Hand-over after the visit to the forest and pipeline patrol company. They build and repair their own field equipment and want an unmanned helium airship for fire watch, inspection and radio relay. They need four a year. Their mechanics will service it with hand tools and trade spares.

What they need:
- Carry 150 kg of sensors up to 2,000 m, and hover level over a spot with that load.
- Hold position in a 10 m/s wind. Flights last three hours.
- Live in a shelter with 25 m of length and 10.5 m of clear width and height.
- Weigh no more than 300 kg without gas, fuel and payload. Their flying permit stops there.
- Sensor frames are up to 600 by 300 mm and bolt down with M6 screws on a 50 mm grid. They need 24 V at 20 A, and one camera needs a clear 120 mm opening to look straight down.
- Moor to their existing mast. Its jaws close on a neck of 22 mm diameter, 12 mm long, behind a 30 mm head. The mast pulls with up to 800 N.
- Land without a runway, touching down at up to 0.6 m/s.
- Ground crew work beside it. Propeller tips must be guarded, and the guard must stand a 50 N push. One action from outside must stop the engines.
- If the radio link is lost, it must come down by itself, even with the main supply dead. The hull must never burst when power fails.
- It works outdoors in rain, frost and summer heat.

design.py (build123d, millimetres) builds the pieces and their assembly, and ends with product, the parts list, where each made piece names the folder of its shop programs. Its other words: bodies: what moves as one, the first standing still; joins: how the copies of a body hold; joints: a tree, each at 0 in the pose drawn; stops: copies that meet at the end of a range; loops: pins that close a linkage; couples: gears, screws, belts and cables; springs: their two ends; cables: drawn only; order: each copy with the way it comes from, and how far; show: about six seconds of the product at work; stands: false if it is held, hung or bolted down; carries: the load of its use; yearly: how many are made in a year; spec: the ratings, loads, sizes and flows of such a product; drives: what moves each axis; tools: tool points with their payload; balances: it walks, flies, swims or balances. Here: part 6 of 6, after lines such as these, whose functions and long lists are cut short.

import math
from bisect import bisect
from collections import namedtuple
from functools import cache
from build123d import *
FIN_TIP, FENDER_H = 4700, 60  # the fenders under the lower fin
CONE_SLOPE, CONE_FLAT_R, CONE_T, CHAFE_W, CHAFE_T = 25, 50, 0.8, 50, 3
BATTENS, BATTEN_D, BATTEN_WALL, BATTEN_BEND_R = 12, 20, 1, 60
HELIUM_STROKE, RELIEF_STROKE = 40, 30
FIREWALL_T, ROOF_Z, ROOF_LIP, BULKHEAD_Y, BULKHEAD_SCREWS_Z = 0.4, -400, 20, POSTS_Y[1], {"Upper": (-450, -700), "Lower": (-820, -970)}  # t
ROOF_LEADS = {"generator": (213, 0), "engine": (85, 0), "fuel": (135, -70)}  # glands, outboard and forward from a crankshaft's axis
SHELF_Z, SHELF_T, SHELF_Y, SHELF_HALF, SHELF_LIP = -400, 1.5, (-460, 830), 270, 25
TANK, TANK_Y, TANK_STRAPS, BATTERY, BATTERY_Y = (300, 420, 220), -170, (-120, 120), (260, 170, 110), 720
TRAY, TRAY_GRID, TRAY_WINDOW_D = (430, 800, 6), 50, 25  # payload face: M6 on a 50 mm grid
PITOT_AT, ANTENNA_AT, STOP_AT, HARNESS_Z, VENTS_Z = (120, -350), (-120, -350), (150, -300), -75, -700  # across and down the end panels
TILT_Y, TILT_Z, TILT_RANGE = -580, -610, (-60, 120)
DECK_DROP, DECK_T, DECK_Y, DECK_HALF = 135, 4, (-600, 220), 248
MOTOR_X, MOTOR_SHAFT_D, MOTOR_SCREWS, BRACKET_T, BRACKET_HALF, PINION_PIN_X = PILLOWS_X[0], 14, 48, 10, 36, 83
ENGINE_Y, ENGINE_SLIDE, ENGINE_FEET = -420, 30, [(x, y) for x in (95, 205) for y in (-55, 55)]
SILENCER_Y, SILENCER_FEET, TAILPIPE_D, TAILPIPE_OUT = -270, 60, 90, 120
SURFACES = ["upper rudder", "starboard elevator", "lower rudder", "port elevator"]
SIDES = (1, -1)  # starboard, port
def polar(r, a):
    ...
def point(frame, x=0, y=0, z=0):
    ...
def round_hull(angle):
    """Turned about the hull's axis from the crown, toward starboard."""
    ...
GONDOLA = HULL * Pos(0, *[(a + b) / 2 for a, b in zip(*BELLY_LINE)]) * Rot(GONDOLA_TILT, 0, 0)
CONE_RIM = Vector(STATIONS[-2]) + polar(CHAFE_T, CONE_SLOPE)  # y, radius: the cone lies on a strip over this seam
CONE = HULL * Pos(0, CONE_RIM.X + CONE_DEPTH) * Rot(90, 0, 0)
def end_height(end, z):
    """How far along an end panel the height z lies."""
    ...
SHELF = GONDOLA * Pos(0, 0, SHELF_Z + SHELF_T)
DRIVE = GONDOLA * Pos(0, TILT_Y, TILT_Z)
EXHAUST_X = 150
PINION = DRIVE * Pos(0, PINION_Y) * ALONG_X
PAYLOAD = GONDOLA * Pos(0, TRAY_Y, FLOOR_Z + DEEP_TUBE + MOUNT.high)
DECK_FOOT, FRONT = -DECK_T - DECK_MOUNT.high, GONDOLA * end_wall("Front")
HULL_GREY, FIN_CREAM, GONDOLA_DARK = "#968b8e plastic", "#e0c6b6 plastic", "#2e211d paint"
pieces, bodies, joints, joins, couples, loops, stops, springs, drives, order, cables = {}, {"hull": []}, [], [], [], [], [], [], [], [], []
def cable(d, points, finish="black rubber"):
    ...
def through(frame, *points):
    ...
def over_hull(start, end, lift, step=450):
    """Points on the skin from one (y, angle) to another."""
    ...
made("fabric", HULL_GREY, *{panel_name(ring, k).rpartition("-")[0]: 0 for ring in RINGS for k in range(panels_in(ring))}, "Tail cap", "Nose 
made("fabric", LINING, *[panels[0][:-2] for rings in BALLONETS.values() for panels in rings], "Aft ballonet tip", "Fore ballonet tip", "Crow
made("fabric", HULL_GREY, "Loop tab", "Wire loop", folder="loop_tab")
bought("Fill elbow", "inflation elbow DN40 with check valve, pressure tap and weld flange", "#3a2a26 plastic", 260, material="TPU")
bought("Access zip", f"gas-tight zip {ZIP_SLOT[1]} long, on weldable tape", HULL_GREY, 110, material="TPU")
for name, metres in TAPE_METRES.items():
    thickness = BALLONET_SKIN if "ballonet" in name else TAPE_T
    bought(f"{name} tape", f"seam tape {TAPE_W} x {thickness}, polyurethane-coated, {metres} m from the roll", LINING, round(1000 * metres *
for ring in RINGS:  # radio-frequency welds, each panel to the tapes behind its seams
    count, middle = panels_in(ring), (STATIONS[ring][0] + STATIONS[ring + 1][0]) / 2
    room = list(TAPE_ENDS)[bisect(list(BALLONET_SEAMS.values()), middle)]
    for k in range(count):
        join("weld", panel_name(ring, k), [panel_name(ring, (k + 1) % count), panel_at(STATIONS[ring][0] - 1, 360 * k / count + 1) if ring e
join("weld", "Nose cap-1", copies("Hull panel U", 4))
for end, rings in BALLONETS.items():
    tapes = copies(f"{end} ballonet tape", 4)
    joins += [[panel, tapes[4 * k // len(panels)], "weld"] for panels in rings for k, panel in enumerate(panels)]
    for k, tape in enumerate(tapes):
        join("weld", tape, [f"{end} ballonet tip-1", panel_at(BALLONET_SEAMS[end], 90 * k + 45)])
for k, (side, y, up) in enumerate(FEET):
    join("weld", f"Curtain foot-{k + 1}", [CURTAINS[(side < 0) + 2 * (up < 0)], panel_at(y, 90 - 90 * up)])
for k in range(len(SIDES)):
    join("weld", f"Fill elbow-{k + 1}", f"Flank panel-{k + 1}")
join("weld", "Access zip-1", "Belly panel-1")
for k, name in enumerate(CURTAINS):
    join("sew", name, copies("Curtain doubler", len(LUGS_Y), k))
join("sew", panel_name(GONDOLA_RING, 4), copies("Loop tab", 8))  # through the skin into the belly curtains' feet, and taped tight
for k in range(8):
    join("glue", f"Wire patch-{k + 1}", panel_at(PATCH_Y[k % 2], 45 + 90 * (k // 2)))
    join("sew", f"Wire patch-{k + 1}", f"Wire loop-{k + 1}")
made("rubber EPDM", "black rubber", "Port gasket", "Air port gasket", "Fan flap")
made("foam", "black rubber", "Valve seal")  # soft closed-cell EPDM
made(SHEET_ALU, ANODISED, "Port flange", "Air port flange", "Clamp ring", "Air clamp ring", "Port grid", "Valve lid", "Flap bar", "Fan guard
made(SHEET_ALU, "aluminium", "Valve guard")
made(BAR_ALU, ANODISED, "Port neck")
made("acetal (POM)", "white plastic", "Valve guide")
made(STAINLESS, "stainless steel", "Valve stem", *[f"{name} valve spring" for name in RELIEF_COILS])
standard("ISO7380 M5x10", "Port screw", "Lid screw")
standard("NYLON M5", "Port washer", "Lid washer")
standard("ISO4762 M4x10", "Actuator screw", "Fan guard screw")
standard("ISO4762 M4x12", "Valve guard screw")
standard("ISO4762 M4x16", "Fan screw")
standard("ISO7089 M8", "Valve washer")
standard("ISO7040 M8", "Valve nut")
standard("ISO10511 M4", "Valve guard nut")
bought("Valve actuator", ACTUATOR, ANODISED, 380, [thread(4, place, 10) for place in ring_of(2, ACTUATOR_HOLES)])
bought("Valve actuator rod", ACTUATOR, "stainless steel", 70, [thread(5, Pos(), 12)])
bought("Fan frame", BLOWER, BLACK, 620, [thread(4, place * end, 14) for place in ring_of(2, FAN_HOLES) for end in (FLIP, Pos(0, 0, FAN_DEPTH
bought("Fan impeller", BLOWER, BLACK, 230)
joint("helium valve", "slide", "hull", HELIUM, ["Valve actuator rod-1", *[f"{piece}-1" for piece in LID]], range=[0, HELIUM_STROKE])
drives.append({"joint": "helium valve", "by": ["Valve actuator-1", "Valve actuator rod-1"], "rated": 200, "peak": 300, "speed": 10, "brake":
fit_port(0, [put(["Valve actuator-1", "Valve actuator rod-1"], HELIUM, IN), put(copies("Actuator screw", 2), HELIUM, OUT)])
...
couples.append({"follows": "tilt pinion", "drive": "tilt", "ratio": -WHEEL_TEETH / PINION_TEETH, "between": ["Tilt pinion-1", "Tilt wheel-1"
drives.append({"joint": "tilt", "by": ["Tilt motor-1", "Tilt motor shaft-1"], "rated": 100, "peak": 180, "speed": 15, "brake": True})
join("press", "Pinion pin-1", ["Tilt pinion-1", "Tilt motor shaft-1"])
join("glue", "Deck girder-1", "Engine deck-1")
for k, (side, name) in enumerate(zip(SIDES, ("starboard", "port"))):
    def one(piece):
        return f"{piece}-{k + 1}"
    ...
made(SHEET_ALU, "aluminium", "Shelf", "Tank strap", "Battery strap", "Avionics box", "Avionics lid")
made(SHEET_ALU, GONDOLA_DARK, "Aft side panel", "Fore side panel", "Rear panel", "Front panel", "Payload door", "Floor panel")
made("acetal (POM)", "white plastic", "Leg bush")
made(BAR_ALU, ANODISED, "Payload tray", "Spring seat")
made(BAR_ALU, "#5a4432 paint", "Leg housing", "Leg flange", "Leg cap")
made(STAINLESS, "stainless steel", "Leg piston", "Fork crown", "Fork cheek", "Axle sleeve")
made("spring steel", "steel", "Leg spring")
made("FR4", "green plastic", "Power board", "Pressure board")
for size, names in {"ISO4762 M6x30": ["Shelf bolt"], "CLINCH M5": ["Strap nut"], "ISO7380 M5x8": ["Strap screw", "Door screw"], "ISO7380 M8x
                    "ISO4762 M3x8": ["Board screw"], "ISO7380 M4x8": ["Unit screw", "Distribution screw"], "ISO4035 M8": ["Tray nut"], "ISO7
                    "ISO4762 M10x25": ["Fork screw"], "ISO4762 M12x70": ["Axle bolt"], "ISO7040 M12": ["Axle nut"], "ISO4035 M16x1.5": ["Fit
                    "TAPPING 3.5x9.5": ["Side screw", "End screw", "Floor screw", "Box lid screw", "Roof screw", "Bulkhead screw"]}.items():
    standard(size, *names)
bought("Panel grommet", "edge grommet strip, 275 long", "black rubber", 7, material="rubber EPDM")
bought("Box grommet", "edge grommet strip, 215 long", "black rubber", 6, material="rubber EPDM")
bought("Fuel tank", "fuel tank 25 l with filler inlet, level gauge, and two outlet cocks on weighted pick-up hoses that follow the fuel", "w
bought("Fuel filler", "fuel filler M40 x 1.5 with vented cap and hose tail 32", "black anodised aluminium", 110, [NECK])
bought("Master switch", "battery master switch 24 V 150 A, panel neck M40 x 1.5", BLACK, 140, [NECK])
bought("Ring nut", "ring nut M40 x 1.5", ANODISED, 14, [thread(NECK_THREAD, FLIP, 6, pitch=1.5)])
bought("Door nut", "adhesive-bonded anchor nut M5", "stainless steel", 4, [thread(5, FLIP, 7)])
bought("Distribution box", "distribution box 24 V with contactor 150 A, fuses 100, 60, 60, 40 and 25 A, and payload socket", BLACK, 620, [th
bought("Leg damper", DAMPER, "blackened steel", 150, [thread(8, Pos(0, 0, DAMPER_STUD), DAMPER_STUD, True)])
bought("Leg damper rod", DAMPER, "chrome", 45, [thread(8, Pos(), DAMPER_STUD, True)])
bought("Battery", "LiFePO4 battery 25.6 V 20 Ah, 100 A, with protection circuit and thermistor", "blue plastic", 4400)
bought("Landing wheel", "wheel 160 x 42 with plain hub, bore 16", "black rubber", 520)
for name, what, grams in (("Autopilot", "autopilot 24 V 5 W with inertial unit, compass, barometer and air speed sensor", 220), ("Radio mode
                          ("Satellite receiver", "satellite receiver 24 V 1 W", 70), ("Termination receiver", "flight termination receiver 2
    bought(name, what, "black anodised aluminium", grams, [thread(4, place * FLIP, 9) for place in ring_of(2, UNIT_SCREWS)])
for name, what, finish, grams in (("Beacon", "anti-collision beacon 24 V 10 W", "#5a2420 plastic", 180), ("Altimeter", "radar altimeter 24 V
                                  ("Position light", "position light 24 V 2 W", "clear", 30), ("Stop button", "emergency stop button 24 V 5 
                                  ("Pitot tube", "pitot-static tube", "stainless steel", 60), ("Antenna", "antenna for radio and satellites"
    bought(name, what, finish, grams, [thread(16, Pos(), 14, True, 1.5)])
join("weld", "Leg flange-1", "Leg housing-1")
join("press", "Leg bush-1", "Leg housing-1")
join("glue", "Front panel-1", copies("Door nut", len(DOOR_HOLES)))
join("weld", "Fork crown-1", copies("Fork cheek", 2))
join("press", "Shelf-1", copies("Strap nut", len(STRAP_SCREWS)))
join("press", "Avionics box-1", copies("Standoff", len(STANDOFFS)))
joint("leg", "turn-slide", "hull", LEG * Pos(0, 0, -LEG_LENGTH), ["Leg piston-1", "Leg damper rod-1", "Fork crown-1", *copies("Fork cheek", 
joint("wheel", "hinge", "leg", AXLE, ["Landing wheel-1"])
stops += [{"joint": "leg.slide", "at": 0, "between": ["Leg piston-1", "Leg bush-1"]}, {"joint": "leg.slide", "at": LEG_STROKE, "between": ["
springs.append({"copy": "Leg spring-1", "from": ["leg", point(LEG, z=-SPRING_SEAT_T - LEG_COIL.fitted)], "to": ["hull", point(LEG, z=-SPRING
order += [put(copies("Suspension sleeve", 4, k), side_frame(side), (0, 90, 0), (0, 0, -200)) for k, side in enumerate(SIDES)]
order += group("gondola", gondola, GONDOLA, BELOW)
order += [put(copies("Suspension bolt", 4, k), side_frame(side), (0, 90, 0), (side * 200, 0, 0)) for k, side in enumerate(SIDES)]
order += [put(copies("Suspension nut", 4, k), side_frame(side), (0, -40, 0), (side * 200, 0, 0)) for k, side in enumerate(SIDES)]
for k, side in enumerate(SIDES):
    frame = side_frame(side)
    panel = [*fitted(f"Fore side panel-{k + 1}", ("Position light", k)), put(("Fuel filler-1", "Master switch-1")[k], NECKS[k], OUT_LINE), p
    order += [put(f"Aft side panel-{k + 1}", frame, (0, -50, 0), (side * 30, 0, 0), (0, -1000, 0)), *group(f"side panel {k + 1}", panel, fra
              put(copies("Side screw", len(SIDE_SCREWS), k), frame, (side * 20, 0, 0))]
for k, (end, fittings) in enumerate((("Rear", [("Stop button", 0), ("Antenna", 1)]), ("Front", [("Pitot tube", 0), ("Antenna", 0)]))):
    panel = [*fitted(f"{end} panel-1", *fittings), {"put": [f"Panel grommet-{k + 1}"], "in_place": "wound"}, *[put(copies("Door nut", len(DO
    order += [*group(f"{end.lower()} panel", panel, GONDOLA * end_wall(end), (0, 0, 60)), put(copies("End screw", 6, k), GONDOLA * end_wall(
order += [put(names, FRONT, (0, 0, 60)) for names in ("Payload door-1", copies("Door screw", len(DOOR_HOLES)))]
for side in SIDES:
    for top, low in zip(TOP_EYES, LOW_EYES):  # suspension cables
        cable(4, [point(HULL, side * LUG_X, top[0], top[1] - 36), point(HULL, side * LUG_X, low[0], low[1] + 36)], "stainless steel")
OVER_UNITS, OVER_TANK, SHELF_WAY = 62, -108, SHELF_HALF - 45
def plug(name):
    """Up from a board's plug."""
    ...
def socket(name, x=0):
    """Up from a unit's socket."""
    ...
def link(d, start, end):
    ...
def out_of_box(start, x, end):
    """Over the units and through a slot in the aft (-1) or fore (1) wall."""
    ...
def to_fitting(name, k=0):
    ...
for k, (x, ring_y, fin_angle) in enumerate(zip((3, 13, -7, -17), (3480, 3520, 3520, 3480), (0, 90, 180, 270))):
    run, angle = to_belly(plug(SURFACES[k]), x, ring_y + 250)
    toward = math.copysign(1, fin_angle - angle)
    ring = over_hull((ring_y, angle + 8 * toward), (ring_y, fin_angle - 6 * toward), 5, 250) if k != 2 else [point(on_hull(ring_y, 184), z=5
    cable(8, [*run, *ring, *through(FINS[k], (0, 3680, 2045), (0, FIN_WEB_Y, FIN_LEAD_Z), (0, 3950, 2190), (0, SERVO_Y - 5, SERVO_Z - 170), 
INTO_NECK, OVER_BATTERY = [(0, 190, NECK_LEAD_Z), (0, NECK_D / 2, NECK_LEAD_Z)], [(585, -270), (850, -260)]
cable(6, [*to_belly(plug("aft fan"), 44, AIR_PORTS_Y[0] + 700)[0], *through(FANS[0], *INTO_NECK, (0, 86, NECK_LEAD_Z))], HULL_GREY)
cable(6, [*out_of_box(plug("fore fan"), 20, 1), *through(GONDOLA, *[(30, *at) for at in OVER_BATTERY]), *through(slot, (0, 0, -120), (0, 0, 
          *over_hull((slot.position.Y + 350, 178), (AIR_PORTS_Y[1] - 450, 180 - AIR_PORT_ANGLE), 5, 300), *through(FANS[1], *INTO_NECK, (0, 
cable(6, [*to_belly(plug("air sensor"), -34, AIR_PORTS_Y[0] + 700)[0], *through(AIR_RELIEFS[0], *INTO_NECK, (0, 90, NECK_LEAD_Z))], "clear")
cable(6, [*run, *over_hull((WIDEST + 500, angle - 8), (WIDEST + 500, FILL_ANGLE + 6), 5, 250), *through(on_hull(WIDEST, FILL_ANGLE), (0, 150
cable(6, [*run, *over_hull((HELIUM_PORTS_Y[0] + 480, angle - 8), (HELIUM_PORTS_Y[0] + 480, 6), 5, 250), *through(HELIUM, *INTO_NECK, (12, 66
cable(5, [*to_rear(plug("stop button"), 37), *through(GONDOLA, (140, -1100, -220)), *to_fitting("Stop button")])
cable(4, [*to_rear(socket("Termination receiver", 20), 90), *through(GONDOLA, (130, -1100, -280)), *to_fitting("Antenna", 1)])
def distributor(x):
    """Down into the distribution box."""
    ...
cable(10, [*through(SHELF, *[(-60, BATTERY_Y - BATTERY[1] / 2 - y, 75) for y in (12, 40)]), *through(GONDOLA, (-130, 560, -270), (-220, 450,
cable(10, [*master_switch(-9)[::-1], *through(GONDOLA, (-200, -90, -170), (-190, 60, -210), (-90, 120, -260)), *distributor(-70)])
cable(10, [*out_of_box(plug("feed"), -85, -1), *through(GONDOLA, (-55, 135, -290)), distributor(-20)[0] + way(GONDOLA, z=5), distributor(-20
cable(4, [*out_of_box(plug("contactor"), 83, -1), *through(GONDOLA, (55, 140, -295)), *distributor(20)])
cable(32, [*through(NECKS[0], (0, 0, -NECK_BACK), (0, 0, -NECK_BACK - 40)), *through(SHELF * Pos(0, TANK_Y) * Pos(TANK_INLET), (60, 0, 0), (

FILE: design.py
for k, (side, name) in enumerate(zip(SIDES, ("starboard", "port"))):
    def aft(start, x, z):
        return [*out_of_box(start, side * x, -1), *through(GONDOLA, (side * (x + 100), 60, z), (side * (x + 105), -480, z))]

    def on_engine(*points):
        """Outboard, forward and up from the crankshaft's axis."""
        return through(DRIVE, *[(side * x, ENGINE_Y + y, z) for x, y, z in points])

    def through_roof(lead):
        """Down through its gland."""
        (x, y), roof = ROOF_LEADS[lead], ROOF_Z - TILT_Z
        return on_engine((x, y + 200, roof + 95), (x, y + 45, roof + 95), (x, y, roof + 40), (x, y, roof - 20))

    cable(8, [*distributor(side * 48)[::-1], *through(GONDOLA, (side * 120, 90, -295), (side * 215, 30, -325), (side * 220, -480, -330)), *through_roof("generator"), *on_engine((213, 0, 72))])
    cable(6, [*aft(plug(f"{name} engine"), 100, -310), *through_roof("engine"), *on_engine((92, 0, 100), (96, 0, 55))])
    cable(4, on_engine((182, 0, 55), (182, 12 * side, 80), (174, 36 * side, 104), (147, 40 * side, 109)))  # to the throttle
    cable(8, [*through(SHELF, *[(side * 60, TANK_Y - TANK[1] / 2 - y, 40) for y in (19, 90)]), *through_roof("fuel"), *on_engine((135, -70, 100), (135, -50, 66), (135, -22, 62))], "#c8b040 plastic")  # fuel, in a fire sleeve
    cable(25, on_engine((EXHAUST_X, SILENCER_Y - ENGINE_Y, -DECK_DROP - DECK_T - 25), (140, 140, -46)), "blackened steel")  # exhaust
    cable(5, [*out_of_box(plug("lights"), side * 135, 1), *through(GONDOLA, (side * 200, 620, -310), (side * 225, 790, -300)), *to_fitting("Position light", k)])
    slot = FRONT * Pos(side * -20, end_height("Front", HARNESS_Z))
    angle = 180 - 180 / BATTENS * side
    cone = [point(round_hull(angle), 0, *tuple(CONE_RIM + polar(d, CONE_SLOPE - 90) + polar(5, CONE_SLOPE))[:2]) for d in (400, 200, 0)]
    cable(6, [*through(round_hull(angle), (0, CONE.position.Y + 22, 18), (0, CONE.position.Y + 14, 60)), *cone, *over_hull((21650, angle), (20750, angle), 6, 150),
              *over_hull((20600, angle + 3 * side), (20400, 180 - 4 * side), 6, 150), *over_hull((20200, 180 - 2 * side), (slot.position.Y + 350, 180 - side), 6, 300), *through(slot, (0, 0, 60), (0, 0, 0), (0, 0, -80))], HULL_GREY)  # handling line, stowed
cable(8, [*out_of_box(plug("tilt"), 130, -1), *through(GONDOLA, (205, 70, -360), (SHELF_WAY, -10, SHELF_Z), (205, -70, -510)), *through(PINION, (-22, 270, MOTOR_X + 34), (-22, 160, MOTOR_X + 28))])
cable(5, [*out_of_box(plug("altimeter"), -130, -1), *through(GONDOLA, (-205, 70, -360), (-SHELF_WAY, -10, SHELF_Z), (-215, -100, -560), (-150, -310, -850)), *to_fitting("Altimeter")])
cable(5, [*out_of_box(plug("lights"), 145, 1), *through(GONDOLA, (200, 555, -345), (SHELF_WAY, 510, SHELF_Z), (215, 560, -600), (120, 600, -880)), *to_fitting("Beacon")])
cable(5, [*out_of_box(socket("Autopilot", 28), 0, 1), *through(GONDOLA, *[(0, *at) for at in OVER_BATTERY]), *to_fitting("Pitot tube")], "clear")
for x, unit in ((85, "Radio modem"), (95, "Satellite receiver")):
    cable(4, [*out_of_box(socket(unit, 10), x, 1), *through(GONDOLA, *[(x, *at) for at in OVER_BATTERY]), *to_fitting("Antenna")])
    link(4, socket("Autopilot", x - 90), socket(unit, -10))
link(6, plug("pressure"), plug("supply"))
link(5, plug("avionics"), socket("Autopilot", -25))
link(4, plug("termination"), socket("Termination receiver", 10))
link(4, plug("vent"), socket("Termination receiver"))
link(5, plug("helium valve"), socket("Termination receiver", -10))

show = [
    {"move": {"tilt": 90, "starboard propeller": 720, "port propeller": 720}, "seconds": 1.5},
    {"move": {"tilt": 0, "starboard propeller": 1800, "port propeller": 1800, "starboard elevator": -25, "port elevator": 25}, "seconds": 1.5},
    {"move": {"starboard propeller": 2880, "port propeller": 2880, "upper rudder": 25, "lower rudder": -25, "starboard elevator": 0, "port elevator": 0, "aft fan": 720, "fore fan": 720}, "seconds": 1.5},
    {"move": {"tilt": -45, "starboard propeller": 3960, "port propeller": 3960, "upper rudder": -25, "lower rudder": 25, "starboard elevator": 25, "port elevator": -25, "helium valve": HELIUM_STROKE}, "seconds": 1.5},
    {"move": {"tilt": 0, "starboard propeller": 4680, "port propeller": 4680, **dict.fromkeys(SURFACES, 0), "helium valve": 0}, "seconds": 1},
]

product = {
    "name": "Unmanned 22 m airship",
    "yearly": 4,
    "pieces": pieces, "bodies": bodies, "joins": joins, "joints": joints, "stops": stops, "loops": loops, "couples": couples, "springs": springs,
    "drives": drives, "cables": cables, "order": order, "show": show,
    "balances": True, "stands": False,
    # Trim: the hull's 472 m3 and the empty ship both have their centre at y 11.8 m; the tray lies 4.9 m ahead of it, the propellers 4.1 m.
    # With 150 kg and a full tank (810 kg m nose down), the full aft ballonet (95 m3, 100 kg, 6.5 m aft: 650 kg m) leaves the ship 42 kg heavy,
    # and the propellers, tilted up, carry that with 410 of their 700 N (170 kg m): it hovers level. The fore ballonet (29 m3) trims the other way,
    # and shot bags on the tray make up a light payload. The aft ballonet is empty at 2200 m; at 2000 m the elevators hold the trim from 14 m/s.
    "tools": [{"on": "Payload tray-1", "at": point(PAYLOAD, z=TRAY[2]), "payload_kg": 150}],
    "carries": [{"on": ["Payload tray-1"], "newtons": 1470}],
    "spec": {"grams": 237000, "size": [2 * FIN_TIP, 22000, 2 * FIN_TIP + FENDER_H], "volts": 24,
             "loads": [{"on": "Propeller hub-1", "newtons": 350, "way": [0, 1, 0]}, {"joint": "upper rudder", "newton_metres": 85}, {"on": "Mooring pin-1", "newtons": 800, "way": [0, 1, 0]}],
             },
}
